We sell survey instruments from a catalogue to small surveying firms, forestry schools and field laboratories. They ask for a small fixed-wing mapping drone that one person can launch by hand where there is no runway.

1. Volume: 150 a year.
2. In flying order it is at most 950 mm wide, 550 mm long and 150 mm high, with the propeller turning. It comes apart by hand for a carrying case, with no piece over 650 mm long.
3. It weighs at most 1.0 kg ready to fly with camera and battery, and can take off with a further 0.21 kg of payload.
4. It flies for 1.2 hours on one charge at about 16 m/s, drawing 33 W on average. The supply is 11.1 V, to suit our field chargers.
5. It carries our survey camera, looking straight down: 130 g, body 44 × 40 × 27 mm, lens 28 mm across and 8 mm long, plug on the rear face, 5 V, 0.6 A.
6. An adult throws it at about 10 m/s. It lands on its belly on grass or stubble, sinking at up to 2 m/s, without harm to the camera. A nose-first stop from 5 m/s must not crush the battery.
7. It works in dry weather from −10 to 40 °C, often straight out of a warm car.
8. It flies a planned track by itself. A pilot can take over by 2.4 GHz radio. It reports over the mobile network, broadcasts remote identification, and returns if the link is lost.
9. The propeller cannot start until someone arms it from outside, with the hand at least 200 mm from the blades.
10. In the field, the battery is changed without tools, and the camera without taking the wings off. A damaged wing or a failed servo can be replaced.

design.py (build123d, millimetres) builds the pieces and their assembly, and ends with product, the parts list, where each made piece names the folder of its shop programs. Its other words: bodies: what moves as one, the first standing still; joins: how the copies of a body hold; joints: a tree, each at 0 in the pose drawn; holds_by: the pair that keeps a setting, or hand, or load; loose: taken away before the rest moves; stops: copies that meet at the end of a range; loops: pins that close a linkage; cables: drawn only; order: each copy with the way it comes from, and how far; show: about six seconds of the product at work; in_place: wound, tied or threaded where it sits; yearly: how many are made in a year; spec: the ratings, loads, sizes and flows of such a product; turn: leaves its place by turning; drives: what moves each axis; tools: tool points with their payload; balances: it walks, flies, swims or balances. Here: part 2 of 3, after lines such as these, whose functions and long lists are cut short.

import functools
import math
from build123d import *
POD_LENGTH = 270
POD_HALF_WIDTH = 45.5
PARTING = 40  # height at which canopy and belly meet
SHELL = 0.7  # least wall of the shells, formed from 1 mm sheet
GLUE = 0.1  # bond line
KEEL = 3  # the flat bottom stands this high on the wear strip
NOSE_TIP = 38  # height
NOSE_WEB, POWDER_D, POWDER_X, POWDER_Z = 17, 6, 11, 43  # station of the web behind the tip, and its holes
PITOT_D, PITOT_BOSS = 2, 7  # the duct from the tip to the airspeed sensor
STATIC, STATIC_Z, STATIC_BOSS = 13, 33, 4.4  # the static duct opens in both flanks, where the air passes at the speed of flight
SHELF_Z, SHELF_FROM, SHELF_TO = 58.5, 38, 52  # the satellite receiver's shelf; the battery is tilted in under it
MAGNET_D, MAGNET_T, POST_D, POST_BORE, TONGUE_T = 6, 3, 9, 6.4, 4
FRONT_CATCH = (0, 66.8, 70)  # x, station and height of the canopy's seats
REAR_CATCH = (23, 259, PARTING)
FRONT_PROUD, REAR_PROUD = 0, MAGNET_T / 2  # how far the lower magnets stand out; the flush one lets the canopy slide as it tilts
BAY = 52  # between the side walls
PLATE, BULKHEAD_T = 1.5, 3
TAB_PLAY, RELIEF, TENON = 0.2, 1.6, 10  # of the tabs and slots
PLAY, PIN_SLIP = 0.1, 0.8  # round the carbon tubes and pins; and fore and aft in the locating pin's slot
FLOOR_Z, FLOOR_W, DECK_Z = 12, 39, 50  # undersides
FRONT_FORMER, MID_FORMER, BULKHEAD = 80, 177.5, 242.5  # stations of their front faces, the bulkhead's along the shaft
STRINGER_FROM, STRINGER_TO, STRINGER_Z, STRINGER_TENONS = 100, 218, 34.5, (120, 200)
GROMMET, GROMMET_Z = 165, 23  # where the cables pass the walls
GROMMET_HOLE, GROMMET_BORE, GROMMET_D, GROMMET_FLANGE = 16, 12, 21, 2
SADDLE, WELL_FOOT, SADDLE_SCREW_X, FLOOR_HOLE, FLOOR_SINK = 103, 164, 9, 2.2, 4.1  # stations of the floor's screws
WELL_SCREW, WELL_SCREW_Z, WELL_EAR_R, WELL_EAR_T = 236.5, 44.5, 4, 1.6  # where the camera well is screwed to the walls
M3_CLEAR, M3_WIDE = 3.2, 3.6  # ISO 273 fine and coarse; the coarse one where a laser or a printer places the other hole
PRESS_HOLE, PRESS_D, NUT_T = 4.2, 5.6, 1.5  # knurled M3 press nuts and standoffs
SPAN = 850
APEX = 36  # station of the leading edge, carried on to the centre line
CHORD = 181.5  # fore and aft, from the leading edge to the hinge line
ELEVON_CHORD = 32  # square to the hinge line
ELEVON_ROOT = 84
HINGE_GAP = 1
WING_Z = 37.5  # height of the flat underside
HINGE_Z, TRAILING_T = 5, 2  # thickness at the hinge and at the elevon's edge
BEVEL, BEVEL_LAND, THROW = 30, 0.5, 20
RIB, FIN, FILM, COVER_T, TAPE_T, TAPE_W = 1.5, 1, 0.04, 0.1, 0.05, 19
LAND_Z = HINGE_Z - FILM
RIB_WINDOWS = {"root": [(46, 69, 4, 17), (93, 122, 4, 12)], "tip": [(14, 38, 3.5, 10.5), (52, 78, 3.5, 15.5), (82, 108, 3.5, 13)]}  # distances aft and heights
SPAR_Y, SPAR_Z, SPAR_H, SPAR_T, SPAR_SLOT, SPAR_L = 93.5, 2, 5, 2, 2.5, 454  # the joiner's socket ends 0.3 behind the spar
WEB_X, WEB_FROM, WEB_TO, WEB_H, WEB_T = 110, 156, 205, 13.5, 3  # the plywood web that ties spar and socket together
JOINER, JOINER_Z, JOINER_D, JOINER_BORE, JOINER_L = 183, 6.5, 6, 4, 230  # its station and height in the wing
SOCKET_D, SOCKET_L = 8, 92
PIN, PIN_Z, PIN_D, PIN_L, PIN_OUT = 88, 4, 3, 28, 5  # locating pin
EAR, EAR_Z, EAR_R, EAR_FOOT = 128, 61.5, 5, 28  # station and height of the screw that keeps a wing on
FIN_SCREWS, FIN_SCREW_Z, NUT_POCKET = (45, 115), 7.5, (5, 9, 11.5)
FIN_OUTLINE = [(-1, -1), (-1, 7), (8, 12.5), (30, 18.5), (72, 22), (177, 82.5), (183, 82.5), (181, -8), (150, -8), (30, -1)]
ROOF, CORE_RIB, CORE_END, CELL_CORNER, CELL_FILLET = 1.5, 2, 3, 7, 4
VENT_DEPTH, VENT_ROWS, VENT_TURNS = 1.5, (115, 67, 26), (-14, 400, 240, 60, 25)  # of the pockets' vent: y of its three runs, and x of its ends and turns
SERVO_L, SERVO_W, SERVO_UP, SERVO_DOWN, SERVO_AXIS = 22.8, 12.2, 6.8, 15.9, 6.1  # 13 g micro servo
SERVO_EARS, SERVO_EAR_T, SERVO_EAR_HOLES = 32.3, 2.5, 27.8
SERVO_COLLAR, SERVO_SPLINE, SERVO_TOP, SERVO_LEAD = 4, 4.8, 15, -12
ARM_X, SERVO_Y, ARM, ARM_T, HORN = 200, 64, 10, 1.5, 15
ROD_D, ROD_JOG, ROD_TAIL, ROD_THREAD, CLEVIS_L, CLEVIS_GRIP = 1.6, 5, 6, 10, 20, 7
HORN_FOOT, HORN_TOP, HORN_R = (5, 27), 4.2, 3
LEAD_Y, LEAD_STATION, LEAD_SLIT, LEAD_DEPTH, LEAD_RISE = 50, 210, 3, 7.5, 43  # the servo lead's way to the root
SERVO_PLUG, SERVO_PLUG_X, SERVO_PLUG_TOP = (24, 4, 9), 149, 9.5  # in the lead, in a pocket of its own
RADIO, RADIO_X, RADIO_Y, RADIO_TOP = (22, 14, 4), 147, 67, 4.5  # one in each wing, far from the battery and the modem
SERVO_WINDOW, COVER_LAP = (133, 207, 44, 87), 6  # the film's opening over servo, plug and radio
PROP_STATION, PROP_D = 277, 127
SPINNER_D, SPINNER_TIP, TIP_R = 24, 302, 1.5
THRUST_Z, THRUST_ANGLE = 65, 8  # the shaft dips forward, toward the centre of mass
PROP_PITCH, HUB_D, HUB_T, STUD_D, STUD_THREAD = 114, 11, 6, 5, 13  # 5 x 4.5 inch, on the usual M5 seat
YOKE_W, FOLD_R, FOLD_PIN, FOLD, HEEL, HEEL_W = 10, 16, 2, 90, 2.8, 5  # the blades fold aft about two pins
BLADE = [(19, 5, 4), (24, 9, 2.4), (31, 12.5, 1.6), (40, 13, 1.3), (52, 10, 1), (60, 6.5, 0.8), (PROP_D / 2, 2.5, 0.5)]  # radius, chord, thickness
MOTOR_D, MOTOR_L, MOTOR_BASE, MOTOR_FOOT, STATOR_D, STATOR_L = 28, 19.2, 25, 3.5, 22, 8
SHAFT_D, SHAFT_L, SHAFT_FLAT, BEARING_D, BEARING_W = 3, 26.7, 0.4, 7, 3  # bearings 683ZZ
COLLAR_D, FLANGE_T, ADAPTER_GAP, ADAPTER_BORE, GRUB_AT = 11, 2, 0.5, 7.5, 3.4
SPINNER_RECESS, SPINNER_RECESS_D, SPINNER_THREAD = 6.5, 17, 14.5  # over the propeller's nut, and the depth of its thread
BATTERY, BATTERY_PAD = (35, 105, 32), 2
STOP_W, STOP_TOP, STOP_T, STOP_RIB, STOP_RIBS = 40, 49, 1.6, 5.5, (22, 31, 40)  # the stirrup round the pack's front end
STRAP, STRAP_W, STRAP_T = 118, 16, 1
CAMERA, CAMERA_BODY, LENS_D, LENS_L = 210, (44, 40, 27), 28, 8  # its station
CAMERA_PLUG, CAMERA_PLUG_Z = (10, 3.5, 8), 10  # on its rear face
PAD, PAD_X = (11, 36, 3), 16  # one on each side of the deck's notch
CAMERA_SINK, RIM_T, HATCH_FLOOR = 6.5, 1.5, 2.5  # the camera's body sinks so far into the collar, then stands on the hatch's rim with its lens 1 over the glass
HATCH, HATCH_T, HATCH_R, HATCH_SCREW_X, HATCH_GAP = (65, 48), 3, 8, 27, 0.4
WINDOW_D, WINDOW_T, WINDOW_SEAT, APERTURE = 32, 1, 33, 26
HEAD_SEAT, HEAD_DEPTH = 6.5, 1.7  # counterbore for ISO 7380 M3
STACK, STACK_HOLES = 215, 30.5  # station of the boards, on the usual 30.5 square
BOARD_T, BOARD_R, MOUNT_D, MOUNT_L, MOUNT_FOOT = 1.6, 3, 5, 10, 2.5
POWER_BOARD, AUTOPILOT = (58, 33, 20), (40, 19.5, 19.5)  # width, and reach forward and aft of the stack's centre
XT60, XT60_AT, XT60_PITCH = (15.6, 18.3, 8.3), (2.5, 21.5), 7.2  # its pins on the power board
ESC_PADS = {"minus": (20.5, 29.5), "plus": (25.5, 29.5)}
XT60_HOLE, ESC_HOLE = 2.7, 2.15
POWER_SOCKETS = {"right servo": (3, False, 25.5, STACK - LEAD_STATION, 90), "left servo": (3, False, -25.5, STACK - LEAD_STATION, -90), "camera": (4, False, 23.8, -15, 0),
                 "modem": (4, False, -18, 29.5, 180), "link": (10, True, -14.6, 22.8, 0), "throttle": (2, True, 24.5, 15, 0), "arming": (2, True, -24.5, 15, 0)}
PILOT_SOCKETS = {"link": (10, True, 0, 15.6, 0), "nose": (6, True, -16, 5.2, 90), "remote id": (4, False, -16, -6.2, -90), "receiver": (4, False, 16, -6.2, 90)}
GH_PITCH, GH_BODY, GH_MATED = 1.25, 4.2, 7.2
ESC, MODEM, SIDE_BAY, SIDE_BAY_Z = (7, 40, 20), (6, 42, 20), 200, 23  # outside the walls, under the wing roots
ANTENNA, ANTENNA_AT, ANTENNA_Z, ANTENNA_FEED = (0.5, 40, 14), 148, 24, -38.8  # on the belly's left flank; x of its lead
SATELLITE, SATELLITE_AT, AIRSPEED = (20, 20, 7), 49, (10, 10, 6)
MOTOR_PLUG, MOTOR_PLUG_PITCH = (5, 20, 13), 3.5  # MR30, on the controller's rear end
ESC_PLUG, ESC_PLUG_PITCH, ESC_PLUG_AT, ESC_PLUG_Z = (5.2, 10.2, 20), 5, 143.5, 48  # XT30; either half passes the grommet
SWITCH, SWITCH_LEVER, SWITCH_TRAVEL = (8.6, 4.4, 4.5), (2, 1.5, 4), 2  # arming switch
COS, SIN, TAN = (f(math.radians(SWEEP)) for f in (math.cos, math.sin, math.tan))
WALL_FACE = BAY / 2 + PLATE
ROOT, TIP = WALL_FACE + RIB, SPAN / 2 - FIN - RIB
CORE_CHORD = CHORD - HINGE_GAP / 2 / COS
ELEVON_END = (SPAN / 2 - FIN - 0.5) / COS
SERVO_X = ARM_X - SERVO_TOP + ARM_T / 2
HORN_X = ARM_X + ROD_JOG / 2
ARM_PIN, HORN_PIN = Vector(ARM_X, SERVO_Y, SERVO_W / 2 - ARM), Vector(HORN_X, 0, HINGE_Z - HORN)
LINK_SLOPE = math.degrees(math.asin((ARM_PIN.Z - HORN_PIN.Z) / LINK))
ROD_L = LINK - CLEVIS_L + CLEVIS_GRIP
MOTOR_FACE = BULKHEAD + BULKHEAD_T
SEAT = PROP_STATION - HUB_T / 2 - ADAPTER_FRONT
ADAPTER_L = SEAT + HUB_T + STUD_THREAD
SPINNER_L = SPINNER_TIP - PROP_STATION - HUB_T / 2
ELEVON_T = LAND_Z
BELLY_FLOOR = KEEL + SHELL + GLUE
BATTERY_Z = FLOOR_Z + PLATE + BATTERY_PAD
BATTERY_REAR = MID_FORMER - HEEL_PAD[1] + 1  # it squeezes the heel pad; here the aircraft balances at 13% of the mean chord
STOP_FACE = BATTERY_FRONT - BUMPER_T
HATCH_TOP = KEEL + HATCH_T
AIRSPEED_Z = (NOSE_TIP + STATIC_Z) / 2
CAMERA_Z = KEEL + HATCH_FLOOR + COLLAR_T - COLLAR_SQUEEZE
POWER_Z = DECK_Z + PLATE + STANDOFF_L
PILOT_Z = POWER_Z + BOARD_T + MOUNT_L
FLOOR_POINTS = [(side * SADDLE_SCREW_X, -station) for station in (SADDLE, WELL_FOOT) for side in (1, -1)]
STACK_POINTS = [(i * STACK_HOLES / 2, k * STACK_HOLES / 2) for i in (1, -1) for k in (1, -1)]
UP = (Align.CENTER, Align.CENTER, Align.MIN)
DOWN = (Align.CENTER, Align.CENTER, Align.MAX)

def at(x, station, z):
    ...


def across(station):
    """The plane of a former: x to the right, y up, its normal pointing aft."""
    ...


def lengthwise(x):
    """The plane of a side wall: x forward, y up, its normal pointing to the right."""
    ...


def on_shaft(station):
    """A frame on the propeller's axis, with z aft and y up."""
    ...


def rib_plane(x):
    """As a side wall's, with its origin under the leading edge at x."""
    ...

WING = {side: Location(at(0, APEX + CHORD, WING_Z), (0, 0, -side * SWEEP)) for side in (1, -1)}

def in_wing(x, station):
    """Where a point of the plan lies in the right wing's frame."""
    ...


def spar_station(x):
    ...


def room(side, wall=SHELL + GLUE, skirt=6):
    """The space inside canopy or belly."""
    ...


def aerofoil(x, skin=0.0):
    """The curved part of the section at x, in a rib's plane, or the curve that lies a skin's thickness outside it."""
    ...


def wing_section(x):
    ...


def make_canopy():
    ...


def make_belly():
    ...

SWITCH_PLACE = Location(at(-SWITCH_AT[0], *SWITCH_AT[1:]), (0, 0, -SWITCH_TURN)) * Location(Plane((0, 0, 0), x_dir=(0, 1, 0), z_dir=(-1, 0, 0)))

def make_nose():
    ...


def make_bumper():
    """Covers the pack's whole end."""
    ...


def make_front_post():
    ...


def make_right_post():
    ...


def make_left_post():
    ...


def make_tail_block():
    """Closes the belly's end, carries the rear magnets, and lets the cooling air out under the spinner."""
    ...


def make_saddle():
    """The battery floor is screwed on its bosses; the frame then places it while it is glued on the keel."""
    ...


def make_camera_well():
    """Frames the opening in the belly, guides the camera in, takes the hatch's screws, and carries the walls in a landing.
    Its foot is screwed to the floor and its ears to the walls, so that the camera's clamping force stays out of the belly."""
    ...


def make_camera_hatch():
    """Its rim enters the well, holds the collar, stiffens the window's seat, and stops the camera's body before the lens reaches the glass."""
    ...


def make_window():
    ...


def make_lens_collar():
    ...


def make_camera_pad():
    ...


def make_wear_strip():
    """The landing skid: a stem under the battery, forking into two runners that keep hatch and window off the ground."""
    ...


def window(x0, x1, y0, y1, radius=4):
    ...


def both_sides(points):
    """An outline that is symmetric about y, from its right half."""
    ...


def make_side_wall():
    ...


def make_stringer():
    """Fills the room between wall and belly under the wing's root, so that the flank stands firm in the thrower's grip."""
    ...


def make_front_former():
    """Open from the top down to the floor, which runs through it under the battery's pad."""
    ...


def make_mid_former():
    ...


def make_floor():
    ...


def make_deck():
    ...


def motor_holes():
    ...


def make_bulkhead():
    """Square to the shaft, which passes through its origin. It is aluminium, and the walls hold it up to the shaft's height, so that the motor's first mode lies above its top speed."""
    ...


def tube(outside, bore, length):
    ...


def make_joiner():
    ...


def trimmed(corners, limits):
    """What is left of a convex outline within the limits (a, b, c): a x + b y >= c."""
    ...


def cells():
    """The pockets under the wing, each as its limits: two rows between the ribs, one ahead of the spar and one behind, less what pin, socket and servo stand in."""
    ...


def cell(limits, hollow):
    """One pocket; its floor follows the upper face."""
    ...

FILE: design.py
def servo_pocket():
    """Rectangles (x0, x1, y0, y1) for case, ears and arm."""
    nose, middle = SERVO_Y + SERVO_L - SERVO_AXIS, SERVO_Y + SERVO_L / 2 - SERVO_AXIS
    return [(SERVO_X - SERVO_DOWN - 0.6, SERVO_X + SERVO_UP + SERVO_COLLAR + 0.6, SERVO_Y - SERVO_AXIS - 0.6, nose + 0.6),
            (SERVO_X - 1, SERVO_X + SERVO_EAR_T + 1, middle - SERVO_EARS / 2 - 0.6, middle + SERVO_EARS / 2 + 0.6),
            (ARM_X - 5, ARM_X + 4, SERVO_Y - 9, SERVO_Y + 9)]


def pocket_for(size, x, y):
    return x - size[0] / 2 - 1, x + size[0] / 2 + 1, y - size[1] / 2 - 1, y + size[1] / 2 + 1


def nut_pockets():
    """Rectangles (x0, x1, station, station) in the plan, open to the tip rib."""
    deep, wide, _ = NUT_POCKET
    return [(TIP - deep, TIP + 3, station - wide / 2, station + wide / 2) for station in (APEX + (TIP + RIB / 2) * TAN + aft for aft in FIN_SCREWS)]


def lead_way():
    """The servo lead's slit, from the case to where it rises through the root."""
    turn = (LEAD_STATION - APEX - CHORD + LEAD_Y * COS) / SIN
    return [(SERVO_X + SERVO_LEAD - 6, LEAD_Y), (turn, LEAD_Y), in_wing(LEAD_RISE - 3, LEAD_STATION)]


def radio_way():
    """The radio lead's slit, which joins the servo lead's."""
    end = RADIO_X - RADIO[0] / 2
    return [(end, RADIO_Y), (end - 6, RADIO_Y), (end - 6 - RADIO_Y + LEAD_Y, LEAD_Y)]


def vent_way():
    """A groove under the film that opens every pocket to the servo lead's slit, so that heat, cold and height don't dent the skin. It passes under spar and socket, and is kept free of glue."""
    (front, middle, rear), (start, tip, step, root, end) = VENT_ROWS, VENT_TURNS
    return [(start, front), (tip, front), (tip, middle), (step, middle), (step, rear), (root, rear), (end, middle)]


LEAD_POCKET = (SERVO_X + SERVO_LEAD - 9, SERVO_X + SERVO_LEAD + 3, LEAD_Y - 2, SERVO_Y - 2)
PLUG_POCKET, RADIO_POCKET = pocket_for(SERVO_PLUG, SERVO_PLUG_X, LEAD_Y), pocket_for(RADIO, RADIO_X, RADIO_Y)
LEAD_NOTCH = (ROOT - 4, LEAD_RISE, LEAD_STATION - 4, LEAD_STATION + 9)
GROOVES = [(JOINER, JOINER_Z, SOCKET_D, WALL_FACE + SOCKET_L + 1), (PIN, PIN_Z, PIN_D, WALL_FACE - PIN_OUT + PIN_L + 1)]  # station, height, width, end
PLAN = Plane(WING[1].inverse() * Pos(0, 0, WING_Z))


def panel(section):
    """Ruled from root to tip, in the right wing's frame."""
    with BuildPart() as part:
        for x in (ROOT, TIP):
            with BuildSketch(Plane(WING[1].inverse() * rib_plane(x).location)):
                add(section(x))
        loft(ruled=True)
    return part.part


@functools.cache
def make_right_wing():
    solid = panel(wing_section)
    hollow = solid.moved(Location((0, 0, -ROOF)))
    with BuildPart() as wing:
        add(solid)
        add([cell(limits, hollow) for limits in cells()], mode=Mode.SUBTRACT)
        with BuildSketch():
            with Locations((0, SPAR_Y)):
                Rectangle(2 * SPAN, SPAR_SLOT)
        extrude(amount=SPAR_Z + SPAR_H, mode=Mode.SUBTRACT)
        with BuildSketch(PLAN):
            with Locations((WEB_X, -(WEB_FROM + WEB_TO) / 2)):
                SlotCenterToCenter(WEB_TO - WEB_FROM, WEB_T, rotation=90)
        extrude(amount=WEB_H, mode=Mode.SUBTRACT)
        for station, height, width, end in GROOVES:
            with BuildSketch(PLAN):
                with Locations((end / 2, -station)):
                    SlotCenterToCenter(end, width)
            extrude(amount=height, mode=Mode.SUBTRACT)
            with Locations(PLAN), Locations((end, -station, height)):
                Cylinder(width / 2, end, rotation=(0, -90, 0), align=UP, mode=Mode.SUBTRACT)
                Sphere(width / 2, rotation=(0, 90, 0), mode=Mode.SUBTRACT)
        for plane, boxes, depth in ((Plane.XY, servo_pocket(), SERVO_W), (Plane.XY, [LEAD_POCKET], LEAD_DEPTH), (Plane.XY, [PLUG_POCKET], SERVO_PLUG_TOP),
                                    (Plane.XY, [RADIO_POCKET], RADIO_TOP), (PLAN, nut_pockets(), NUT_POCKET[2]), (PLAN, [LEAD_NOTCH], 25)):
            with BuildSketch(plane):
                for x0, x1, y0, y1 in boxes:
                    with Locations(((x0 + x1) / 2, (y0 + y1) / 2 * (-1 if plane is PLAN else 1))):
                        RectangleRounded(x1 - x0, y1 - y0, 2)
            extrude(amount=depth, mode=Mode.SUBTRACT)
        for way, depth in ((vent_way(), VENT_DEPTH), (radio_way(), RADIO_TOP), (lead_way(), LEAD_DEPTH)):
            with BuildSketch():
                for a, b in zip(way, way[1:]):
                    SlotCenterPoint((Vector(a) + Vector(b)) / 2, b, LEAD_SLIT)
            extrude(amount=depth, mode=Mode.SUBTRACT)
    return wing.part


def make_left_wing():
    return mirror(make_right_wing(), Plane.YZ)


def film_section(x):
    with BuildSketch() as section:
        with BuildLine():
            inner, outer = aerofoil(x), aerofoil(x, FILM)
            add([inner, outer])
            Polyline(inner @ 0, (-CORE_CHORD, LAND_Z), (-CORE_CHORD, HINGE_Z), outer @ 0)
            Polyline(inner @ 1, (-CORE_CHORD, 0), (-CORE_CHORD, -FILM), outer @ 1)
        make_face()
    return section.sketch


@functools.cache
def make_right_wing_film():
    """One sheet, ironed on from the hinge over the top, round the leading edge and back under the wing: no edge faces the air or the grass."""
    x0, x1, front, rear = LEAD_NOTCH
    with BuildPart() as film:
        add(panel(film_section))
        with BuildSketch():
            with Locations(((SERVO_WINDOW[0] + SERVO_WINDOW[1]) / 2, (SERVO_WINDOW[2] + SERVO_WINDOW[3]) / 2)):
                RectangleRounded(SERVO_WINDOW[1] - SERVO_WINDOW[0], SERVO_WINDOW[3] - SERVO_WINDOW[2], 4)
        extrude(amount=1, both=True, mode=Mode.SUBTRACT)
        with BuildSketch(PLAN.offset(1)):
            with Locations(((x0 + x1) / 2, -(front + rear) / 2)):
                RectangleRounded(x1 - x0, rear - front, 2)  # the leads rise here, under the canopy
        extrude(amount=WING_Z, mode=Mode.SUBTRACT)
    return film.part


def make_left_wing_film():
    return mirror(make_right_wing_film(), Plane.YZ)


def make_servo_cover():
    """Stuck on round its rim with transfer tape; it peels off, and servo or radio is changed without opening the wing."""
    x0, x1, y0, y1 = SERVO_WINDOW
    with BuildPart() as cover:
        with BuildSketch():
            with Locations(((x0 + x1) / 2, (y0 + y1) / 2)):
                RectangleRounded(x1 - x0 + 2 * COVER_LAP, y1 - y0 + 2 * COVER_LAP, COVER_LAP)
            with Locations((ARM_X, SERVO_Y)):
                SlotOverall(22, 4, rotation=90, mode=Mode.SUBTRACT)
        extrude(amount=COVER_T)
    return cover.part


def spar_opening(thickness):
    """Width of the slot in a rib that the spar passes aslant."""
    return SPAR_T / COS + thickness * TAN + TAB_PLAY


def make_root_rib():
    nose = APEX + (ROOT - RIB / 2) * TAN
    with BuildPart() as rib:
        with BuildSketch():
            add(wing_section(ROOT))
            with Locations((nose - EAR, EAR_Z - WING_Z)):
                Circle(EAR_R)
                Polygon(*both_sides([(EAR_FOOT / 2, -2.5 * EAR_R), (0.75 * EAR_R, 0.6 * EAR_R)]), align=None)
                Circle(PRESS_HOLE / 2, mode=Mode.SUBTRACT)
            with Locations((nose - spar_station(ROOT - RIB / 2), SPAR_Z + SPAR_H / 2)):
                Rectangle(spar_opening(RIB), SPAR_H + PLAY, mode=Mode.SUBTRACT)
            for station, height, width, _ in GROOVES:
                with Locations((nose - station, height)):
                    Circle((width + PLAY) / 2, mode=Mode.SUBTRACT)
            for front, rear, low, high in RIB_WINDOWS["root"]:
                window(-front, -rear, low, high, 3)
        extrude(amount=RIB / 2, both=True)
    return rib.part


def make_spar_web():
    """Closes round the socket's outer end and sits astride the spar; with the root rib it takes the wing's bending to the joiner."""
    with BuildPart() as web:
        with BuildSketch():
            with Locations((JOINER - WEB_TO, 0)):
                Rectangle(WEB_TO - WEB_FROM, WEB_H, align=Align.MIN)
            with Locations((0, JOINER_Z)):
                Circle((SOCKET_D + PLAY) / 2, mode=Mode.SUBTRACT)
            with Locations((JOINER - spar_station(WEB_X), 0)):
                Rectangle(spar_opening(WEB_T), 2 * (SPAR_Z + SPAR_H), mode=Mode.SUBTRACT)
        extrude(amount=WEB_T / 2, both=True)
    return web.part


def make_tip_rib():
    with BuildPart() as rib:
        with BuildSketch():
            add(wing_section(TIP))
            with Locations(*[(-aft, FIN_SCREW_Z) for aft in FIN_SCREWS]):
                Circle(PRESS_HOLE / 2, mode=Mode.SUBTRACT)
            for front, rear, low, high in RIB_WINDOWS["tip"]:
                window(-front, -rear, low, high, 3)
        extrude(amount=RIB / 2, both=True)
    return rib.part


def make_fin():
    with BuildPart() as fin:
        with BuildSketch() as outline:
            Polygon(*[(-aft, z) for aft, z in FIN_OUTLINE], align=None)
            fillet(outline.vertices(), 3)
            with Locations(*[(-aft, FIN_SCREW_Z) for aft in FIN_SCREWS]):
                Circle(M3_WIDE / 2, mode=Mode.SUBTRACT)
        extrude(amount=FIN / 2, both=True)
    return fin.part


def make_spar():
    """Its ends are cut along the ribs, so that it runs through the root rib and clears the pod's wall; on the left wing it is turned over."""
    end, half, slant = SPAR_L / 2, SPAR_T / 2, SPAR_T * TAN
    with BuildPart() as spar:
        with BuildSketch():
            Polygon((slant - end, -half), (end, -half), (end - slant, half), (-end, half), align=None)
        extrude(amount=SPAR_H)
    return spar.part


def make_socket():
    return tube(SOCKET_D - 0.05, JOINER_D + PLAY, SOCKET_L)


def make_locating_pin():
    return tube(PIN_D - 0.05, 0, PIN_L)


def elevon_section():
    """(y, z) from the hinge round the top, the trailing edge and the underside to the bevel."""
    nose, heel = -HINGE_GAP / 2, -HINGE_GAP / 2 - (ELEVON_T - BEVEL_LAND) * math.tan(math.radians(BEVEL))
    return [(nose, ELEVON_T), (-ELEVON_CHORD, ELEVON_T), (-ELEVON_CHORD, HINGE_Z - TRAILING_T), (heel, 0), (nose, ELEVON_T - BEVEL_LAND)]


def elevon_plan():
    """Its root runs fore and aft; its outer end is square to the hinge."""
    nose, tail = -HINGE_GAP / 2, -ELEVON_CHORD
    return [((ELEVON_ROOT - tail * SIN) / COS, tail), (ELEVON_END, tail), (ELEVON_END, nose), ((ELEVON_ROOT - nose * SIN) / COS, nose)]


@functools.cache
def make_right_elevon():
    with BuildPart() as elevon:
        with BuildSketch():
            Polygon(*elevon_plan(), align=None)
        extrude(amount=ELEVON_T)
        with BuildSketch(Plane.YZ):
            Polygon(*elevon_section(), align=None)
        extrude(amount=SPAN, dir=(1, 0, 0), mode=Mode.INTERSECT)
        with BuildSketch():
            with Locations((HORN_X, -sum(HORN_FOOT) / 2)):
                SlotCenterToCenter(HORN_FOOT[1] - HORN_FOOT[0], PLATE, rotation=90)  # for the horn
        extrude(amount=HORN_TOP, mode=Mode.SUBTRACT)
    return elevon.part


def make_left_elevon():
    return mirror(make_right_elevon(), Plane.YZ)


def make_upper_elevon_film():
    """With the lower one it makes a sandwich of the foam, so that the elevon doesn't twist away from its horn."""
    with BuildPart() as film:
        with BuildSketch():
            Polygon(*elevon_plan(), align=None)
        extrude(amount=FILM)
    return film.part


ELEVON_HEEL = elevon_section()[3][0]
ELEVON_TAPER = math.atan2(HINGE_Z - TRAILING_T, ELEVON_CHORD + ELEVON_HEEL)


def make_lower_elevon_film():
    """Lies on the taper, with y = 0 where the bevel ends."""
    stretch = 1 / math.cos(ELEVON_TAPER)
    with BuildPart() as film:
        with BuildSketch():
            Polygon(*[(x, (y - ELEVON_HEEL) * stretch) for x, y in trimmed(elevon_plan(), [(0, -1, -ELEVON_HEEL)])], align=None)
            with Locations((HORN_X, (-sum(HORN_FOOT) / 2 - ELEVON_HEEL) * stretch)):
                SlotOverall(HORN_FOOT[1] - HORN_FOOT[0] + 1.6, PLATE + 0.6, rotation=90, mode=Mode.SUBTRACT)
        extrude(amount=FILM)
    return film.part


TAPE_FROM, TAPE_TO = (ELEVON_ROOT + TAPE_W / 2 * SIN) / COS + 1, (TIP - TAPE_W / 2 * SIN) / COS - 1


def make_hinge_tape():
    with BuildPart() as tape:
        Box(TAPE_TO - TAPE_FROM, TAPE_W, TAPE_T, align=UP)
    return tape.part


# ---------------------------------------------------------------- elevon drives
def make_horn():
    """Its origin is the clevis pin."""
    front, rear = HORN_FOOT
    top = HORN_TOP - HORN_PIN.Z
    with BuildPart() as horn:
        with BuildSketch():
            with BuildLine():
                eye = CenterArc((0, 0), HORN_R, 215, 180)
                Polyline(eye @ 1, (-front, top - HINGE_Z), (-front, top), (-rear, top), (-rear, top - 2), eye @ 0)
            make_face()
            fillet(vertices().sort_by_distance((-front, top - HINGE_Z))[0], 2)
            Circle(ROD_D / 2, mode=Mode.SUBTRACT)
        extrude(amount=PLATE / 2, both=True)
    return horn.part


def pushrod_path():
    """From the tail of the Z-bend, through the servo arm at the origin, aft to the clevis."""
    return [(-ROD_JOG / 2, ROD_TAIL), (-ROD_JOG / 2, 0), (ROD_JOG / 2, 0), (ROD_JOG / 2, -ROD_L)]


def make_pushrod():
    with BuildPart() as rod:
        with BuildLine() as path:
            FilletPolyline(*pushrod_path(), radius=ROD_D)
        with BuildSketch(Plane(pushrod_path()[0], z_dir=(0, -1, 0))):
            Circle(ROD_D / 2)
        sweep(path=path.line)
    return rod.part


def make_clevis():
    with BuildPart() as clevis:
        with BuildSketch(Plane.YZ):
            with Locations((5, 0)):
                SlotCenterToCenter(10, 4)
        extrude(amount=2, both=True)
        Box(PLATE + 0.2, 19, 5, mode=Mode.SUBTRACT)
        Cylinder(ROD_D / 2 - 0.05, 4, rotation=(0, 90, 0))
        with Locations(Plane((0, CLEVIS_L, 0), z_dir=(0, 1, 0))):
            Cylinder(1.8, CLEVIS_L - 10, align=DOWN)
            Hole(ROD_D / 2, CLEVIS_GRIP + 2)
    return clevis.part


def make_servo_case():
    """Its output's axis is z, with the underside of its ears on z = 0."""
    middle = SERVO_AXIS - SERVO_L / 2
    with BuildPart() as case:
        with BuildSketch(Plane.XY.offset(-SERVO_DOWN)):
            with Locations((middle, 0)):
                RectangleRounded(SERVO_L, SERVO_W, 0.6)
        extrude(amount=SERVO_DOWN + SERVO_UP)
        with BuildSketch():
            with Locations((middle, 0)):
                RectangleRounded(SERVO_EARS, SERVO_W, 1)
                with GridLocations(SERVO_EAR_HOLES, 0, 2, 1):
                    Circle(1, mode=Mode.SUBTRACT)
        extrude(amount=SERVO_EAR_T)
        with BuildSketch(Plane.XY.offset(SERVO_UP)):
            Circle(SERVO_W / 2 - 0.3)
            with Locations((-SERVO_W / 2 - 0.5, 0)):
                Circle(2.8)  # over the last gear but one
        extrude(amount=SERVO_COLLAR)
        with Locations((0, 0, SERVO_UP + SERVO_COLLAR)):
            Hole(SERVO_SPLINE / 2 + 0.05, SERVO_COLLAR)
    return case.part


def make_servo_output():
    with BuildPart() as output:
        with Locations((0, 0, SERVO_TOP)):
            Cylinder(SERVO_SPLINE / 2, SERVO_TOP - SERVO_UP - 0.1, align=DOWN)
            Cylinder(SERVO_SPLINE / 2 + 1.2, SERVO_TOP - SERVO_UP - SERVO_COLLAR - 0.3, align=DOWN)
            Cylinder(1.8, 1, align=UP)  # the arm's screw
        with BuildSketch(Plane.XY.offset(SERVO_TOP - ARM_T)):
            Polygon((2.7, 0), (2.2, ARM), (-2.2, ARM), (-2.7, 0), align=None)
            with Locations((0, ARM)):
                Circle(2.2)
                Circle(ROD_D / 2 + 0.05, mode=Mode.SUBTRACT)
        extrude(amount=ARM_T)
    return output.part


# ---------------------------------------------------------------- propeller drive
def make_motor_base():
    """The mounting face is z = 0, and z points aft."""
    with BuildPart() as base:
        with BuildSketch():
            Circle(MOTOR_BASE / 2)
            with PolarLocations(MOTOR_BASE / 2, 4):
                Circle(3.5, mode=Mode.SUBTRACT)
            with Locations(*motor_holes()):
                Circle(1.5, mode=Mode.SUBTRACT)
        extrude(amount=MOTOR_FOOT)
        Cylinder(BEARING_D / 2 + 1, MOTOR_L - 3, align=UP)
        with Locations((0, -MOTOR_BASE / 2 + 1, MOTOR_FOOT / 2)):
            Box(10, 6, MOTOR_FOOT)  # where the three leads come out
        Cylinder(BEARING_D / 2 - 0.5, MOTOR_L, align=UP, mode=Mode.SUBTRACT)
        Cylinder(BEARING_D / 2, BEARING_W + 1.5, align=UP, mode=Mode.SUBTRACT)
        with Locations((0, 0, MOTOR_L - 3)):
            Hole(BEARING_D / 2, BEARING_W)
    return base.part


def make_motor_windings():
    with BuildPart() as stator:
        with Locations((0, 0, (MOTOR_FOOT + MOTOR_L - 2.6) / 2)):
            Cylinder(STATOR_D / 2, STATOR_L)
            Cylinder(STATOR_D / 2 - 1, STATOR_L + 3.6)
            Cylinder(BEARING_D / 2 + 1, MOTOR_L, mode=Mode.SUBTRACT)
            with PolarLocations(STATOR_D / 2 - 1.5, 12):
                Box(6, 0.9, MOTOR_L, mode=Mode.SUBTRACT)  # between twelve coils
    return stator.part


def make_motor_bell():
    with BuildPart() as bell:
        with BuildSketch(Plane.XY.offset(MOTOR_FOOT + 0.5)):
            Circle(MOTOR_D / 2)
            Circle(STATOR_D / 2 + 0.25, mode=Mode.SUBTRACT)  # steel ring with its magnets
        extrude(amount=MOTOR_L - MOTOR_FOOT - 2)
        with Locations((0, 0, MOTOR_L - 2.5)):
            Cone(MOTOR_D / 2, MOTOR_D / 2 - 2.5, 2.5, align=UP)
            with PolarLocations(8, 6):
                Cylinder(2.2, 6, mode=Mode.SUBTRACT)  # air windows
        with Locations((0, 0, 0.2)):
            Cylinder(SHAFT_D / 2, SHAFT_L - 0.2, align=UP)
        with Locations((0, 0, 1.4)):
            Cylinder(SHAFT_D - 0.2, 0.6, align=DOWN)  # circlip
        with Locations((0, SHAFT_D / 2 - SHAFT_FLAT, MOTOR_L + 1)):
            Box(SHAFT_D, 1, SHAFT_L, align=(Align.CENTER, Align.MIN, Align.MIN), mode=Mode.SUBTRACT)
    return bell.part


def make_motor_bearing():
    return tube(BEARING_D, SHAFT_D + 0.02, BEARING_W)


def make_adapter():
    with BuildPart() as adapter:
        with BuildSketch(Plane.XZ):
            Polygon((0, 0), (COLLAR_D / 2, 0), (COLLAR_D / 2, SEAT - FLANGE_T), (SPINNER_D / 2, SEAT - FLANGE_T), (SPINNER_D / 2, SEAT),
                    (STUD_D / 2, SEAT), (STUD_D / 2, ADAPTER_L), (0, ADAPTER_L), align=None)
        revolve()
        ends = adapter.edges().filter_by(GeomType.CIRCLE).group_by(Axis.Z)
        chamfer(ends[0] + ends[-1], 0.5)
        with Locations(Plane.XY.rotated((180, 0, 0))):
            CounterSinkHole(SHAFT_D / 2, SHAFT_D / 2 + 0.3, ADAPTER_BORE, 90)
        with Locations((0, 0, GRUB_AT)):
            Cylinder(1.5, 2 * COLLAR_D, rotation=(90, 0, 0), mode=Mode.SUBTRACT)  # M3 for two grub screws
    return adapter.part


def spinner_profile():
    """Radius and height at the base, at the waist and where the tip's rounding begins."""
    return [(SPINNER_D / 2, 0), (9, SPINNER_L / 2), (1.2, SPINNER_L - 0.6)]


def make_spinner():
    """A light cap over the propeller's nut; it is screwed on the stud's end by hand, until its rim bears on the yoke."""
    with BuildPart() as spinner:
        with BuildSketch(Plane.XZ):
            with BuildLine():
                flank = ThreePointArc(*spinner_profile())
                RadiusArc(flank @ 1, (0, SPINNER_L), -TIP_R)
                Polyline((0, SPINNER_L), (0, 0), flank @ 0)
            make_face()
        revolve()
        with Locations(Plane.XY.rotated((180, 0, 0))):
            CounterBoreHole(STUD_D / 2, SPINNER_RECESS_D / 2, SPINNER_RECESS, SPINNER_THREAD)  # M5
            Hole(2.1, SPINNER_THREAD + 2)
    return spinner.part


def make_propeller():
    """The yoke, with its two pins. It turns anticlockwise as seen from behind, so that its drag tightens its nut."""
    with BuildPart() as yoke:
        with BuildSketch(Plane.XZ):
            SlotCenterToCenter(2 * FOLD_R, HUB_T)
        extrude(amount=YOKE_W / 2, both=True)
        Cylinder(HUB_D / 2, HUB_T)
        with PolarLocations(FOLD_R, 2):
            Box(2 * HEEL + 0.04, HEEL_W + 0.2, HUB_T, mode=Mode.SUBTRACT)
            Box(HUB_T, HEEL_W + 0.2, HUB_T, align=(Align.MIN, Align.CENTER, Align.CENTER), mode=Mode.SUBTRACT)
            Cylinder(FOLD_PIN / 2, YOKE_W, rotation=(90, 0, 0))
        Hole(STUD_D / 2 + 0.03)
    return yoke.part


def make_propeller_blade():
    """Its origin is its pin. Spun up, it swings out until its heel meets the yoke; braked, the air folds it aft."""
    with BuildPart() as blade:
        for radius, chord, thickness in BLADE:
            with BuildSketch(Plane.YZ.offset(radius - FOLD_R)):
                Ellipse(chord / 2, thickness / 2, rotation=-math.degrees(math.atan2(PROP_PITCH, 2 * math.pi * radius)))
        loft()
        with BuildSketch(Plane.XZ) as root:
            with Locations((-HEEL, 0)):
                Rectangle(2 * HEEL + 0.6, 2 * HEEL, align=(Align.MIN, Align.CENTER))
            fillet(root.vertices().sort_by_distance((-HEEL, HEEL))[0], HEEL)
            Circle(FOLD_PIN / 2 + 0.025, mode=Mode.SUBTRACT)
        extrude(amount=HEEL_W / 2, both=True)
    return blade.part


# ---------------------------------------------------------------- electrics
def board(width, fore, aft, leads=()):
    """A bare board, with its origin in the middle of the four stack holes, and the holes (x, y, diameter) of its thick leads."""
    with BuildPart() as part:
        with BuildSketch():
            with Locations((0, (fore - aft) / 2)):
                RectangleRounded(width, fore + aft, BOARD_R)
            with Locations(*STACK_POINTS):
                Circle(M3_CLEAR / 2, mode=Mode.SUBTRACT)
            for x, y, diameter in leads:
                with Locations((x, y)):
                    Circle(diameter / 2, mode=Mode.SUBTRACT)
        extrude(amount=BOARD_T)
    return part.part


def make_power_board():
    pins = [(XT60_AT[0] + side * XT60_PITCH / 2, XT60_AT[1], XT60_HOLE) for side in (1, -1)]
    return board(*POWER_BOARD, pins + [(*ESC_PADS[pole], ESC_HOLE) for pole in ("plus", "minus")])


def make_autopilot():
    return board(*AUTOPILOT)


@functools.cache
def gh_connector(ways, upright):
    """A JST GH socket with its keyed plug and latch; a lying one opens toward -y."""
    width = (ways - 1) * GH_PITCH + 4.5
    with BuildPart() as connector:
        with Locations(Plane.XY if upright else Plane((0, GH_BODY / 2, GH_BODY / 2), x_dir=(1, 0, 0), z_dir=(0, -1, 0))):
            Box(width, GH_BODY, GH_BODY, align=UP)
            Box(width - 2, GH_BODY - 2, GH_MATED, align=UP)
            with Locations((0, 1, 0)):
                Box(3, 2, GH_MATED - 0.8, align=UP)
    return connector.part


def make_battery_socket():
    """XT60PW; its origin lies between its pins on the board, and it opens forward."""
    width, length, height = XT60
    with BuildPart() as socket:
        with Locations((0, -1.9, 0)):
            Box(width, length, height, align=(Align.CENTER, Align.MIN, Align.MIN))
        with BuildSketch(Plane.XZ.offset(1.9 - length)):
            add(xt60_section(1))
        extrude(amount=8, mode=Mode.SUBTRACT)
    return socket.part


def xt60_section(inset):
    """Two cut corners key it."""
    width, _, height = XT60
    with BuildSketch() as section:
        with Locations((0, height / 2)):
            Rectangle(width - 2 * inset, height - 2 * inset)
        chamfer(section.vertices().group_by(Axis.X)[0], 2)
    return section.sketch


def make_battery_plug():
    with BuildPart() as plug:
        for inset, length in ((0, -12), (0.98, 7.8)):
            with BuildSketch(Plane.XZ):
                add(xt60_section(inset))
            extrude(amount=length)
    return plug.part


def sleeved(size, radius=1.5):
    """A module in its shrink sleeve or case."""
    with BuildPart() as module:
        Box(*size)
        fillet(module.edges().filter_by(Axis.Y), radius)
    return module.part


def make_battery():
    width, length, height = BATTERY
    with BuildPart() as pack:
        Box(width, length, height, align=UP)
        fillet(pack.edges().filter_by(Axis.Y), 2)
        with Locations((XT60_AT[0], 6 - length / 2, height)):
            Box(14, 12, 4.5, align=UP)  # where its leads come out
        with Locations((6 - width / 2, -length / 2, height)):
            Box(8, 0.5, 16, align=(Align.CENTER, Align.MIN, Align.MIN))  # pull tab
    return pack.part

def make_strap():
    height = BATTERY_Z + BATTERY[2] - FLOOR_Z
    with BuildPart() as strap:
        with BuildSketch(Plane.XZ):
            with Locations((0, height / 2)):
                RectangleRounded(BATTERY[0] + 2 * STRAP_T, height + 2 * STRAP_T, STRAP_T + 0.1)
                RectangleRounded(BATTERY[0], height, 0.1, mode=Mode.SUBTRACT)
        extrude(amount=STRAP_W / 2, both=True)
    return strap.part


def make_camera():
    """Lens down, with the body's lower face on z = 0 and its plug on the rear face."""
    width, length, height = CAMERA_BODY
    with BuildPart() as camera:
        Box(width, length, height, align=UP)
        fillet(camera.edges().filter_by(Axis.Z), 3)
        Cylinder(LENS_D / 2, LENS_L, align=DOWN)
        with Locations((0, 0, -LENS_L)):
            Cone(LENS_D / 2 - 2, LENS_D / 4, 2, align=UP, mode=Mode.SUBTRACT)
        with Locations((0, -length / 2, CAMERA_PLUG_Z)):
            Box(*CAMERA_PLUG, align=(Align.CENTER, Align.MAX, Align.MIN))
    return camera.part


def make_satellite_receiver():
    width, length, height = SATELLITE
    with BuildPart() as receiver:
        Box(width, length, height - 3, align=UP)
        Box(width - 2, length - 2, height, align=UP)  # ceramic patch
    return receiver.part


def make_airspeed_sensor():
    """Its nozzles are sealed with silicone into the nose's two ducts. Its barometer lies on the static one, so that neither speed nor height is read from the pod."""
    with BuildPart() as sensor:
        Box(*AIRSPEED, align=UP)
        with GridLocations(0, NOSE_TIP - STATIC_Z, 1, 2):
            Cylinder(PITOT_D / 2 - 0.05, 3, align=DOWN)
            Cylinder(0.5, 3, align=DOWN, mode=Mode.SUBTRACT)
    return sensor.part


def make_antenna():
    """As it lies on the belly's flank."""
    thickness, length, height = ANTENNA
    with BuildPart() as antenna:
        with Locations(at(0, ANTENNA_AT, ANTENNA_Z)):
            Box(POD_HALF_WIDTH, length, height, align=(Align.MAX, Align.CENTER, Align.CENTER))
        add(room(-1), mode=Mode.INTERSECT)
        add(room(-1, SHELL + GLUE + thickness), mode=Mode.SUBTRACT)
    return antenna.part


def make_switch_body():
    length, width, height = SWITCH
    with BuildPart() as body:
        Box(length, width, height, align=UP)
        with Locations((0, 0, height)):
            Box(SWITCH_LEVER[0] + SWITCH_TRAVEL + 0.04, SWITCH_LEVER[1] + 0.2, 2, mode=Mode.SUBTRACT)
        with GridLocations(SWITCH_TRAVEL, 0, 3, 1):
            Box(0.6, 0.4, 3.2, align=DOWN)
    return body.part


def make_switch_lever():
    """Drawn aft, where the motor is safe; grass brushes it that way in a landing."""
    length, width, height = SWITCH_LEVER
    with BuildPart() as lever:
        with Locations((-SWITCH_TRAVEL / 2, 0, SWITCH[2] + height)):
            Box(length, width, height + 0.95, align=DOWN)
    return lever.part


def make_rubber_mount():
    """A nut driver goes over the rubber onto its hexagon foot."""
    with BuildPart() as mount:
        with BuildSketch():
            RegularPolygon(5.5 / 2, 6, major_radius=False)
        extrude(amount=MOUNT_FOOT)
        Cylinder(MOUNT_D / 2, MOUNT_L, align=UP)
        Cylinder(1.5, 5.5, align=DOWN)
        with Locations((0, 0, MOUNT_L)):
            Hole(1.5, 4.5)
    return mount.part


# ---------------------------------------------------------------- standard parts
def button_screw(length):
    """ISO 7380 M3."""
    with BuildPart() as screw:
        with BuildSketch(Plane.XZ):
            with BuildLine():
                Polyline((1.15, 1.65), (0, 1.65), (0, -length), (1.5, -length), (1.5, 0), (2.85, 0), (2.85, 0.25))
                RadiusArc((2.85, 0.25), (1.15, 1.65), -3)
            make_face()
        revolve()
        with BuildSketch(Plane.XY.offset(1.65)):
            RegularPolygon(1, 6, major_radius=False)
        extrude(amount=-1, mode=Mode.SUBTRACT)
    return screw.part


def cap_screw(length):
    """ISO 4762 M3."""
    with BuildPart() as screw:
        Cylinder(2.75, 3, align=UP)
        chamfer(screw.edges().group_by(Axis.Z)[-1], 0.25)
        Cylinder(1.5, length, align=DOWN)
        with BuildSketch(Plane.XY.offset(3)):
            RegularPolygon(1.25, 6, major_radius=False)
        extrude(amount=-1.65, mode=Mode.SUBTRACT)
    return screw.part


def make_thumb_screw():
    """Nylon, M3 x 6, with a fluted head."""
    with BuildPart() as screw:
        with BuildSketch():
            Circle(6)
            with PolarLocations(6.3, 12):
                Circle(0.9, mode=Mode.SUBTRACT)
        extrude(amount=4)
        Cylinder(1.5, 6, align=DOWN)
    return screw.part


def make_grub_screw():
    """ISO 4026 M3 x 4."""
    with BuildPart() as screw:
        Cylinder(1.5, 4, align=DOWN)
        chamfer(screw.edges().group_by(Axis.Z)[0], 0.35)
        with BuildSketch():
            RegularPolygon(0.75, 6, major_radius=False)
        extrude(amount=-1.5, mode=Mode.SUBTRACT)
    return screw.part


def make_floor_screw():
    """Countersunk, 2 x 8; it cuts its own thread."""
    with BuildPart() as screw:
        with BuildSketch(Plane.XZ):
            Polygon((0, 0), (0, -8), (0.1, -8), (1, -5.6), (1, -1), (2, 0), align=None)
        revolve()
        with PolarLocations(0, 2, 0, 180):
            Box(2, 0.45, 0.9, align=DOWN, mode=Mode.SUBTRACT)
    return screw.part


def hexagon_nut(diameter, flats, height):
    """ISO 4032."""
    with BuildPart() as nut:
        with BuildSketch():
            RegularPolygon(flats / 2, 6, major_radius=False)
            Circle(diameter / 2, mode=Mode.SUBTRACT)
        extrude(amount=height)
    return nut.part


def make_propeller_nut():
    """ISO 7040 M5."""
    with BuildPart() as nut:
        add(hexagon_nut(STUD_D, 8, 4.7))
        with Locations((0, 0, 4.7)):
            Cone(3.75, 3.2, 1.5, align=UP)
        Hole(STUD_D / 2)
    return nut.part


def make_insert():
    """Brass, M3 x 4."""
    with BuildPart() as insert:
        Cylinder(2, 4, align=DOWN)
        Hole(1.5)
    return insert.part


def press_nut(height):
    """Nut or standoff; it stands on its shoulder, and is tapped M3 right through."""
    with BuildPart() as nut:
        Cylinder(PRESS_D / 2, height, align=UP)
        Cylinder(PRESS_HOLE / 2 + 0.03, PLATE, align=DOWN)  # its knurl is 4.7 across and broaches the hole
        Hole(1.5)
    return nut.part


def make_grommet():
    """The wall lies between z = 0 and its thickness."""
    with BuildPart() as grommet:
        with Locations((0, 0, -GROMMET_FLANGE / 2), (0, 0, PLATE + GROMMET_FLANGE / 2)):
            Cylinder(GROMMET_D / 2, GROMMET_FLANGE)
        fillet(grommet.edges().filter_by(GeomType.CIRCLE), 0.8)
        Cylinder(GROMMET_HOLE / 2, PLATE, align=UP)
        Hole(GROMMET_BORE / 2)
    return grommet.part


def make_magnet():
    with BuildPart() as magnet:
        Cylinder(MAGNET_D / 2, MAGNET_T, align=UP)
        chamfer(magnet.edges().filter_by(GeomType.CIRCLE), 0.2)
    return magnet.part


# ---------------------------------------------------------------- places
SIDES = (1, -1)  # right, left
POWER_PLACE, PILOT_PLACE = (Location(at(0, STACK, z)) for z in (POWER_Z, PILOT_Z))
CATCHES = [FRONT_CATCH, REAR_CATCH, (-REAR_CATCH[0], *REAR_CATCH[1:])]
FIN_STATION = APEX + (TIP + RIB / 2) * TAN
SPAR_X = ROOT - RIB + GLUE + (SPAR_L - SPAR_T * TAN) * COS / 2  # its inner end runs through the root rib


def outward(side, x, station, z):
    """A frame whose z points to that side's wing tip."""
    return Location(at(side * x, station, z), (0, side * 90, 0))


def on_wing(side, x, y, z):
    return WING[side] * Pos(side * x, y, z)


def film_place(side, y, z, slope=0.0, thickness=FILM):
    """Puts a film's lower face at that height; on the left wing it is turned over."""
    return on_wing(side, 0, y, z) * Rot(slope, 0, 0) * Pos(0, 0, thickness * (side < 0)) * Rot(0, 90 - side * 90, 0)


def servo_place(side):
    return on_wing(side, SERVO_X, SERVO_Y, SERVO_W / 2) * Location(Plane((0, 0, 0), x_dir=(0, -1, 0), z_dir=(side, 0, 0)))


def link_place(side, pin):
    return on_wing(side, *pin) * Rot(LINK_SLOPE, 0, 0) * Rot(0, 90 - side * 90, 0)


def blade_place(k):
    return on_shaft(PROP_STATION) * Rot(0, 0, 180 * k) * Pos(FOLD_R, 0)


def socket_place(board_place, socket):
    _, _, x, y, turn = socket
    return board_place * Location((x, y, BOARD_T), (0, 0, turn))


def placed_socket(board_place, socket):
    return socket_place(board_place, socket) * gh_connector(*socket[:2])


# ---------------------------------------------------------------- harness
def lead(diameter, colour, *corners, beside=0):
    """A cable along straight runs, each corner rounded to a little over three diameters, its own or those of a thicker one beside it."""
    corners = [Vector(c) for c in corners]
    ways = [(b - a).normalized() for a, b in zip(corners, corners[1:])]
    points = [(corners[0], ways[0])]
    for corner, before, after in zip(corners[1:], ways, ways[1:]):
        run = 3.3 * max(diameter, beside) * math.tan(math.radians(before.get_angle(after)) / 2)
        points += [(corner - before * run, before), (corner + after * run, after)]
    points.append((corners[-1], ways[-1]))
    return {"d": diameter, "finish": f"{colour} rubber", "through": [["airframe", list(point), list(way)] for point, way in points]}


def from_plug(board_place, socket, out, way=0):
    """Where a cable leaves a GH plug, so many ways off its middle, and a corner that far out."""
    upright, x = socket[1], way * GH_PITCH
    ends = [(x, 0, GH_MATED + run) if upright else (x, GH_BODY / 2 - GH_MATED - run, GH_BODY / 2) for run in (0, out)]
    return [(socket_place(board_place, socket) * Pos(end)).position for end in ends]


def from_pad(name, rise):
    return [(POWER_PLACE * Pos(*ESC_PADS[name], BOARD_T + z)).position for z in (0, rise)]


def battery_lead(side, colour):
    """Out of the pack forward, and round in a loop that lets the plug be pulled."""
    x, low, high = XT60_AT[0] + side * XT60_PITCH / 2, BATTERY_Z + BATTERY[2] + 2.7, POWER_Z + BOARD_T + XT60[2] / 2
    plug = STACK - XT60_AT[1] - XT60[1] + 1.9 - 12
    loop = plug - 36
    return lead(3, colour, at(x, BATTERY_REAR - 12, low), at(x, loop, low), at(x, loop, low + 20), at(x, plug - 22, low + 20), at(x, plug - 8, high), at(x, plug, high))


def controller_leads(k, colour, pad):
    """From the power board over and down into the XT30 plug, and from there aslant through the grommet; the two lie one over the other."""
    x, station = (BAY - ESC_PLUG[0]) / 2, ESC_PLUG_AT + k * ESC_PLUG_PITCH / 2
    start, top = from_pad(pad, 12.2 - 1.7 * k)
    aside = GROMMET_FLANGE + 3.25
    inside, outside, z = (BAY + PLATE) / 2 - aside, (BAY + PLATE) / 2 + aside, GROMMET_Z - 0.75 + 1.45 * k
    return [lead(2.8, colour, start, top, at(x, station, top.Z), at(x, station, ESC_PLUG_Z + ESC_PLUG[2] / 2)),
            lead(2.8, colour, at(x, station, ESC_PLUG_Z - ESC_PLUG[2] / 2), at(x, station, z), at(inside, GROMMET - aside, z), at(outside, GROMMET + aside, z),
                 at(outside, SIDE_BAY - ESC[1] / 2, z))]


def throttle_lead():
    """Between the controller's two thick leads, and over them through the grommet."""
    start, top = from_plug(POWER_PLACE, POWER_SOCKETS["throttle"], 4.1)
    inside, outside, z = BAY / 2 - 4, WALL_FACE + 4, GROMMET_Z + 3.7
    return lead(1.2, "white", start, top, at(inside + 1, STACK - 25, top.Z), at(inside + 1, STACK - 34, top.Z), at(inside, GROMMET, 54), at(inside, GROMMET, z),
                at(outside, GROMMET, z), at(outside, SIDE_BAY - ESC[1] / 2, z))


def motor_lead(k, colour):
    """Down behind the bulkhead, under the wall's end and forward into the MR30 plug."""
    bay, z = WALL_FACE + ESC[0] / 2, SIDE_BAY_Z + k * MOTOR_PLUG_PITCH
    outlet = (on_shaft(MOTOR_FACE + MOTOR_FOOT / 2) * Pos(k * MOTOR_PLUG_PITCH, -MOTOR_BASE / 2 - 2)).position
    station = (outlet.Z - z) * math.tan(math.radians(THRUST_ANGLE)) - outlet.Y
    return lead(2.8, colour, outlet, at(outlet.X, station, z), at(bay, station, z), at(bay, SIDE_BAY + ESC[1] / 2 + MOTOR_PLUG[1], z))


def camera_lead():
    """Its loop behind the camera is 100 long, so that the camera is plugged in and out below the hatch."""
    start, corner = from_plug(POWER_PLACE, POWER_SOCKETS["camera"], 4.1)
    station, plug, top = -corner.Y, CAMERA + (CAMERA_BODY[1] + CAMERA_PLUG[1]) / 2, CAMERA_Z + CAMERA_PLUG_Z + CAMERA_PLUG[2]
    return lead(1.2, "black", start, corner, at(7, station, corner.Z), at(7, station, 12), at(-18, station, 12), at(-18, station, top + 7), at(0, plug, top + 7), at(0, plug, top))


def servo_cores(side, k, colour):
    """From the servo to its plug, and on to the board. The three cores lie one over another in the slit, and side by side at the board."""
    exit_x, z = SERVO_X + SERVO_LEAD, SERVO_W / 2 - 1 + 1.1 * k
    own = [(exit_x, SERVO_Y - SERVO_AXIS), (exit_x, LEAD_Y), (SERVO_PLUG_X + SERVO_PLUG[0] / 2, LEAD_Y)]
    buried = [(SERVO_PLUG_X - SERVO_PLUG[0] / 2, LEAD_Y), lead_way()[1], in_wing(LEAD_RISE - 3, LEAD_STATION - 0.9 * side * k)]
    at_board = from_plug(POWER_PLACE, POWER_SOCKETS["right servo" if side > 0 else "left servo"], 5, k)[::-1]
    return [lead(1, colour, *[on_wing(side, x, y, z).position for x, y in way], *end) for way, end in ((own, []), (buried, at_board))]


def modem_core(k, colour):
    x, front = -WALL_FACE - MODEM[0] / 2, SIDE_BAY - MODEM[1] / 2
    inside, station, z = -21.3 + 1.1 * k, GROMMET + 1.1 * k, GROMMET_Z + 1 + 1.1 * k
    return lead(1, colour, *from_plug(POWER_PLACE, POWER_SOCKETS["modem"], 3, -k), at(inside, station, POWER_Z + BOARD_T + GH_BODY / 2), at(inside, station, z), at(x, station, z), at(x, front, z))


def radio_lead(side, name):
    """Under the servo's cores to the root, and up to the autopilot."""
    start, corner = from_plug(PILOT_PLACE, PILOT_SOCKETS[name], 3.5)
    station, z = -start.Y, RADIO_TOP / 2
    buried = [*radio_way(), lead_way()[1], in_wing(LEAD_RISE - 3, LEAD_STATION), in_wing(LEAD_RISE - 8, LEAD_STATION + 5)]
    return lead(1.2, "grey", *[on_wing(side, x, y, z).position for x, y in buried], at(side * 35, station - 1, POWER_Z + 3), at(side * 26.5, station, POWER_Z + 6), corner, start)


def airspeed_core(x, colour):
    """The sensor is chained to the satellite receiver."""
    station, z = NOSE_WEB + AIRSPEED[2] / 2, SHELF_Z + 2
    return lead(0.8, colour, at(x, station, AIRSPEED_Z + AIRSPEED[1] / 2), at(x, station, 51), at(x, SHELF_FROM - 5, z), at(x, SATELLITE_AT - SATELLITE[1] / 2, z))


def satellite_lead(k, colour):
    """Aft along the left wall, under the wing's screw."""
    x, sky = 1.5 - BAY / 2, SHELF_Z + 2 + k
    end, top = from_plug(PILOT_PLACE, PILOT_SOCKETS["nose"], 4.9 + k, -k)
    return lead(1.2, colour, at(-SATELLITE[0] / 2, SHELF_TO + 3, sky), at(-21, SHELF_TO + 3, sky), at(x, FRONT_FORMER, 50 + k), at(x, GROMMET - 14, 50 + k),
                at(-20, MID_FORMER, 72 + k), at(end.X, STACK - 20, top.Z), top, end)


def arming_lead():
    """Up from the switch, over the stop's corner and aft along the left wall."""
    x, pins = 1.5 - BAY / 2, (SWITCH_PLACE * Pos(SWITCH_TRAVEL / 2, 0, -2)).position
    end, top = from_plug(POWER_PLACE, POWER_SOCKETS["arming"], 4.1)
    return lead(1.2, "red", pins, pins + Vector(0, 0, 12), at(-22, STOP_FACE - 3, STOP_TOP), at(x, FRONT_FORMER - 8, 47), at(x, GROMMET - 8, 47), at(x, MID_FORMER + 3, top.Z), top, end)


def antenna_lead():
    """Aft along the flank, and round into the modem's rear end."""
    x, rear = -WALL_FACE - MODEM[0] / 2, SIDE_BAY + MODEM[1] / 2
    feed = at(ANTENNA_FEED, ANTENNA_AT + ANTENNA[1] / 2 - 3, ANTENNA_Z)
    return lead(1.1, "black", feed, at(ANTENNA_FEED, rear + 8, ANTENNA_Z), at(x, rear + 8, ANTENNA_Z), at(x, rear, ANTENNA_Z))


def harness():
    return [
        battery_lead(1, "red"), battery_lead(-1, "black"),
        *controller_leads(1, "red", "plus"), *controller_leads(-1, "black", "minus"), throttle_lead(),
        motor_lead(1, "red"), motor_lead(0, "yellow"), motor_lead(-1, "black"),
        *[core for side in SIDES for k, colour in zip((-1, 0, 1), ("brown", "red", "orange")) for core in servo_cores(side, k, colour)],
        lead(1, "grey", *from_plug(POWER_PLACE, POWER_SOCKETS["link"], 16), *from_plug(PILOT_PLACE, PILOT_SOCKETS["link"], 4.5)[::-1]),
        camera_lead(),
        *[modem_core(k - 1.5, colour) for k, colour in enumerate(("red", "white", "yellow", "black"))], antenna_lead(),
        radio_lead(1, "receiver"), radio_lead(-1, "remote id"), arming_lead(),
        satellite_lead(-0.8, "red"), satellite_lead(0.8, "black"),
        *[airspeed_core(k - 1.5, colour) for k, colour in enumerate(("red", "white", "yellow", "black"))],
    ]


if __name__ == "__main__":
    short_screw, long_screw, nut, magnet = button_screw(5), button_screw(6), press_nut(NUT_T), make_magnet()
    side_wall, stringer, blade, radio = make_side_wall(), make_stringer(), make_propeller_blade(), sleeved(RADIO, 1)
    assembly = Compound(children=[
        Location() * make_canopy(),  # Canopy-1
        Location() * make_belly(),  # Belly-1
        Location() * make_nose(),  # Nose-1
        Location(across(STOP_FACE)) * Pos(0, BATTERY_Z) * make_bumper(),  # Bumper-1
        Location(at(*CATCHES[0])) * make_front_post(),  # Front post-1
        Location(at(*CATCHES[1])) * make_right_post(),  # Right post-1
        Location(at(*CATCHES[2])) * make_left_post(),  # Left post-1
        *[Location(at(*seat)) * Pos(0, 0, proud + lift) * magnet for lift in (-MAGNET_T, 0) for seat, proud in zip(CATCHES, (FRONT_PROUD, REAR_PROUD, REAR_PROUD))],  # Magnet
        Location(at(0, POD_LENGTH, PARTING)) * make_tail_block(),  # Tail block-1
        Location(at(0, SADDLE, BELLY_FLOOR)) * make_saddle(),  # Saddle-1
        Location() * make_wear_strip(),  # Wear strip-1
        Location(at(0, CAMERA, 0)) * make_camera_well(),  # Camera well-1
        *[Location(at(side * HATCH_SCREW_X, CAMERA, HATCH_TOP), (180, 0, 0)) * make_insert() for side in SIDES],  # Insert
        *[outward(side, BAY / 2, WELL_SCREW, WELL_SCREW_Z) * make_insert() for side in SIDES],  # Well insert
        *[outward(side, WALL_FACE, WELL_SCREW, WELL_SCREW_Z) * short_screw for side in SIDES],  # Well screw
        Location(at(0, CAMERA, KEEL)) * make_camera_hatch(),  # Camera hatch-1
        Location(at(0, CAMERA, KEEL + HATCH_FLOOR - WINDOW_T)) * make_window(),  # Window-1
        Location(at(0, CAMERA, KEEL + HATCH_FLOOR)) * make_lens_collar(),  # Lens collar-1
        *[Location(at(side * HATCH_SCREW_X, CAMERA, KEEL + HEAD_DEPTH), (180, 0, 0)) * long_screw for side in SIDES],  # Hatch screw
        Location(at(0, CAMERA, CAMERA_Z)) * make_camera(),  # Camera-1
        *[Location(at(side * PAD_X, CAMERA, DECK_Z - PAD[2])) * make_camera_pad() for side in SIDES],  # Camera pad
        *[Location(lengthwise(x)) * side_wall for x in (BAY / 2, -WALL_FACE)],  # Side wall
        *[Location((0, 0, STRINGER_Z + PLATE * (side < 0)), (0, 90 - side * 90, 0)) * stringer for side in SIDES],  # Stringer
        *[outward(side, BAY / 2, GROMMET, GROMMET_Z) * make_grommet() for side in SIDES],  # Grommet
        Location(across(FRONT_FORMER)) * make_front_former(),  # Front former-1
        Location(across(MID_FORMER)) * make_mid_former(),  # Mid former-1
        on_shaft(BULKHEAD) * make_bulkhead(),  # Bulkhead-1
        Location((0, 0, FLOOR_Z)) * make_floor(),  # Floor-1
        Location((0, 0, DECK_Z)) * make_deck(),  # Deck-1
        *[Location((x, y, FLOOR_Z + PLATE)) * make_floor_screw() for x, y in FLOOR_POINTS],  # Floor screw
        outward(1, -JOINER_L / 2, JOINER, WING_Z + JOINER_Z) * make_joiner(),  # Joiner-1
        *[outward(side, ROOT, EAR, EAR_Z) * nut for side in SIDES],  # Root nut
        *[outward(side, BAY / 2, EAR, EAR_Z) * Rot(180, 0, 0) * make_thumb_screw() for side in SIDES],  # Root screw
        WING[1] * make_right_wing(),  # Right wing-1
        WING[-1] * make_left_wing(),  # Left wing-1
        WING[1] * make_right_wing_film(),  # Right wing film-1
        WING[-1] * make_left_wing_film(),  # Left wing film-1
        *[film_place(side, 0, -FILM - COVER_T, thickness=COVER_T) * make_servo_cover() for side in SIDES],  # Servo cover
        *[Location(rib_plane(side * (ROOT - RIB / 2))) * make_root_rib() for side in SIDES],  # Root rib
        *[Location(rib_plane(side * (TIP + RIB / 2))) * make_tip_rib() for side in SIDES],  # Tip rib
        *[on_wing(side, (SPAR_X - SPAR_Y * SIN) / COS, SPAR_Y, SPAR_Z + SPAR_H * (side < 0)) * Rot(0, 90 - side * 90, 0) * make_spar() for side in SIDES],  # Spar
        *[Location(lengthwise(side * WEB_X)) * Pos(-JOINER, WING_Z) * make_spar_web() for side in SIDES],  # Spar web
        *[outward(side, WALL_FACE, JOINER, WING_Z + JOINER_Z) * make_socket() for side in SIDES],  # Joiner socket
        *[outward(side, WALL_FACE - PIN_OUT, PIN, WING_Z + PIN_Z) * make_locating_pin() for side in SIDES],  # Locating pin
        *[Location(lengthwise(side * (SPAN - FIN) / 2)) * Pos(-FIN_STATION, WING_Z) * make_fin() for side in SIDES],  # Fin
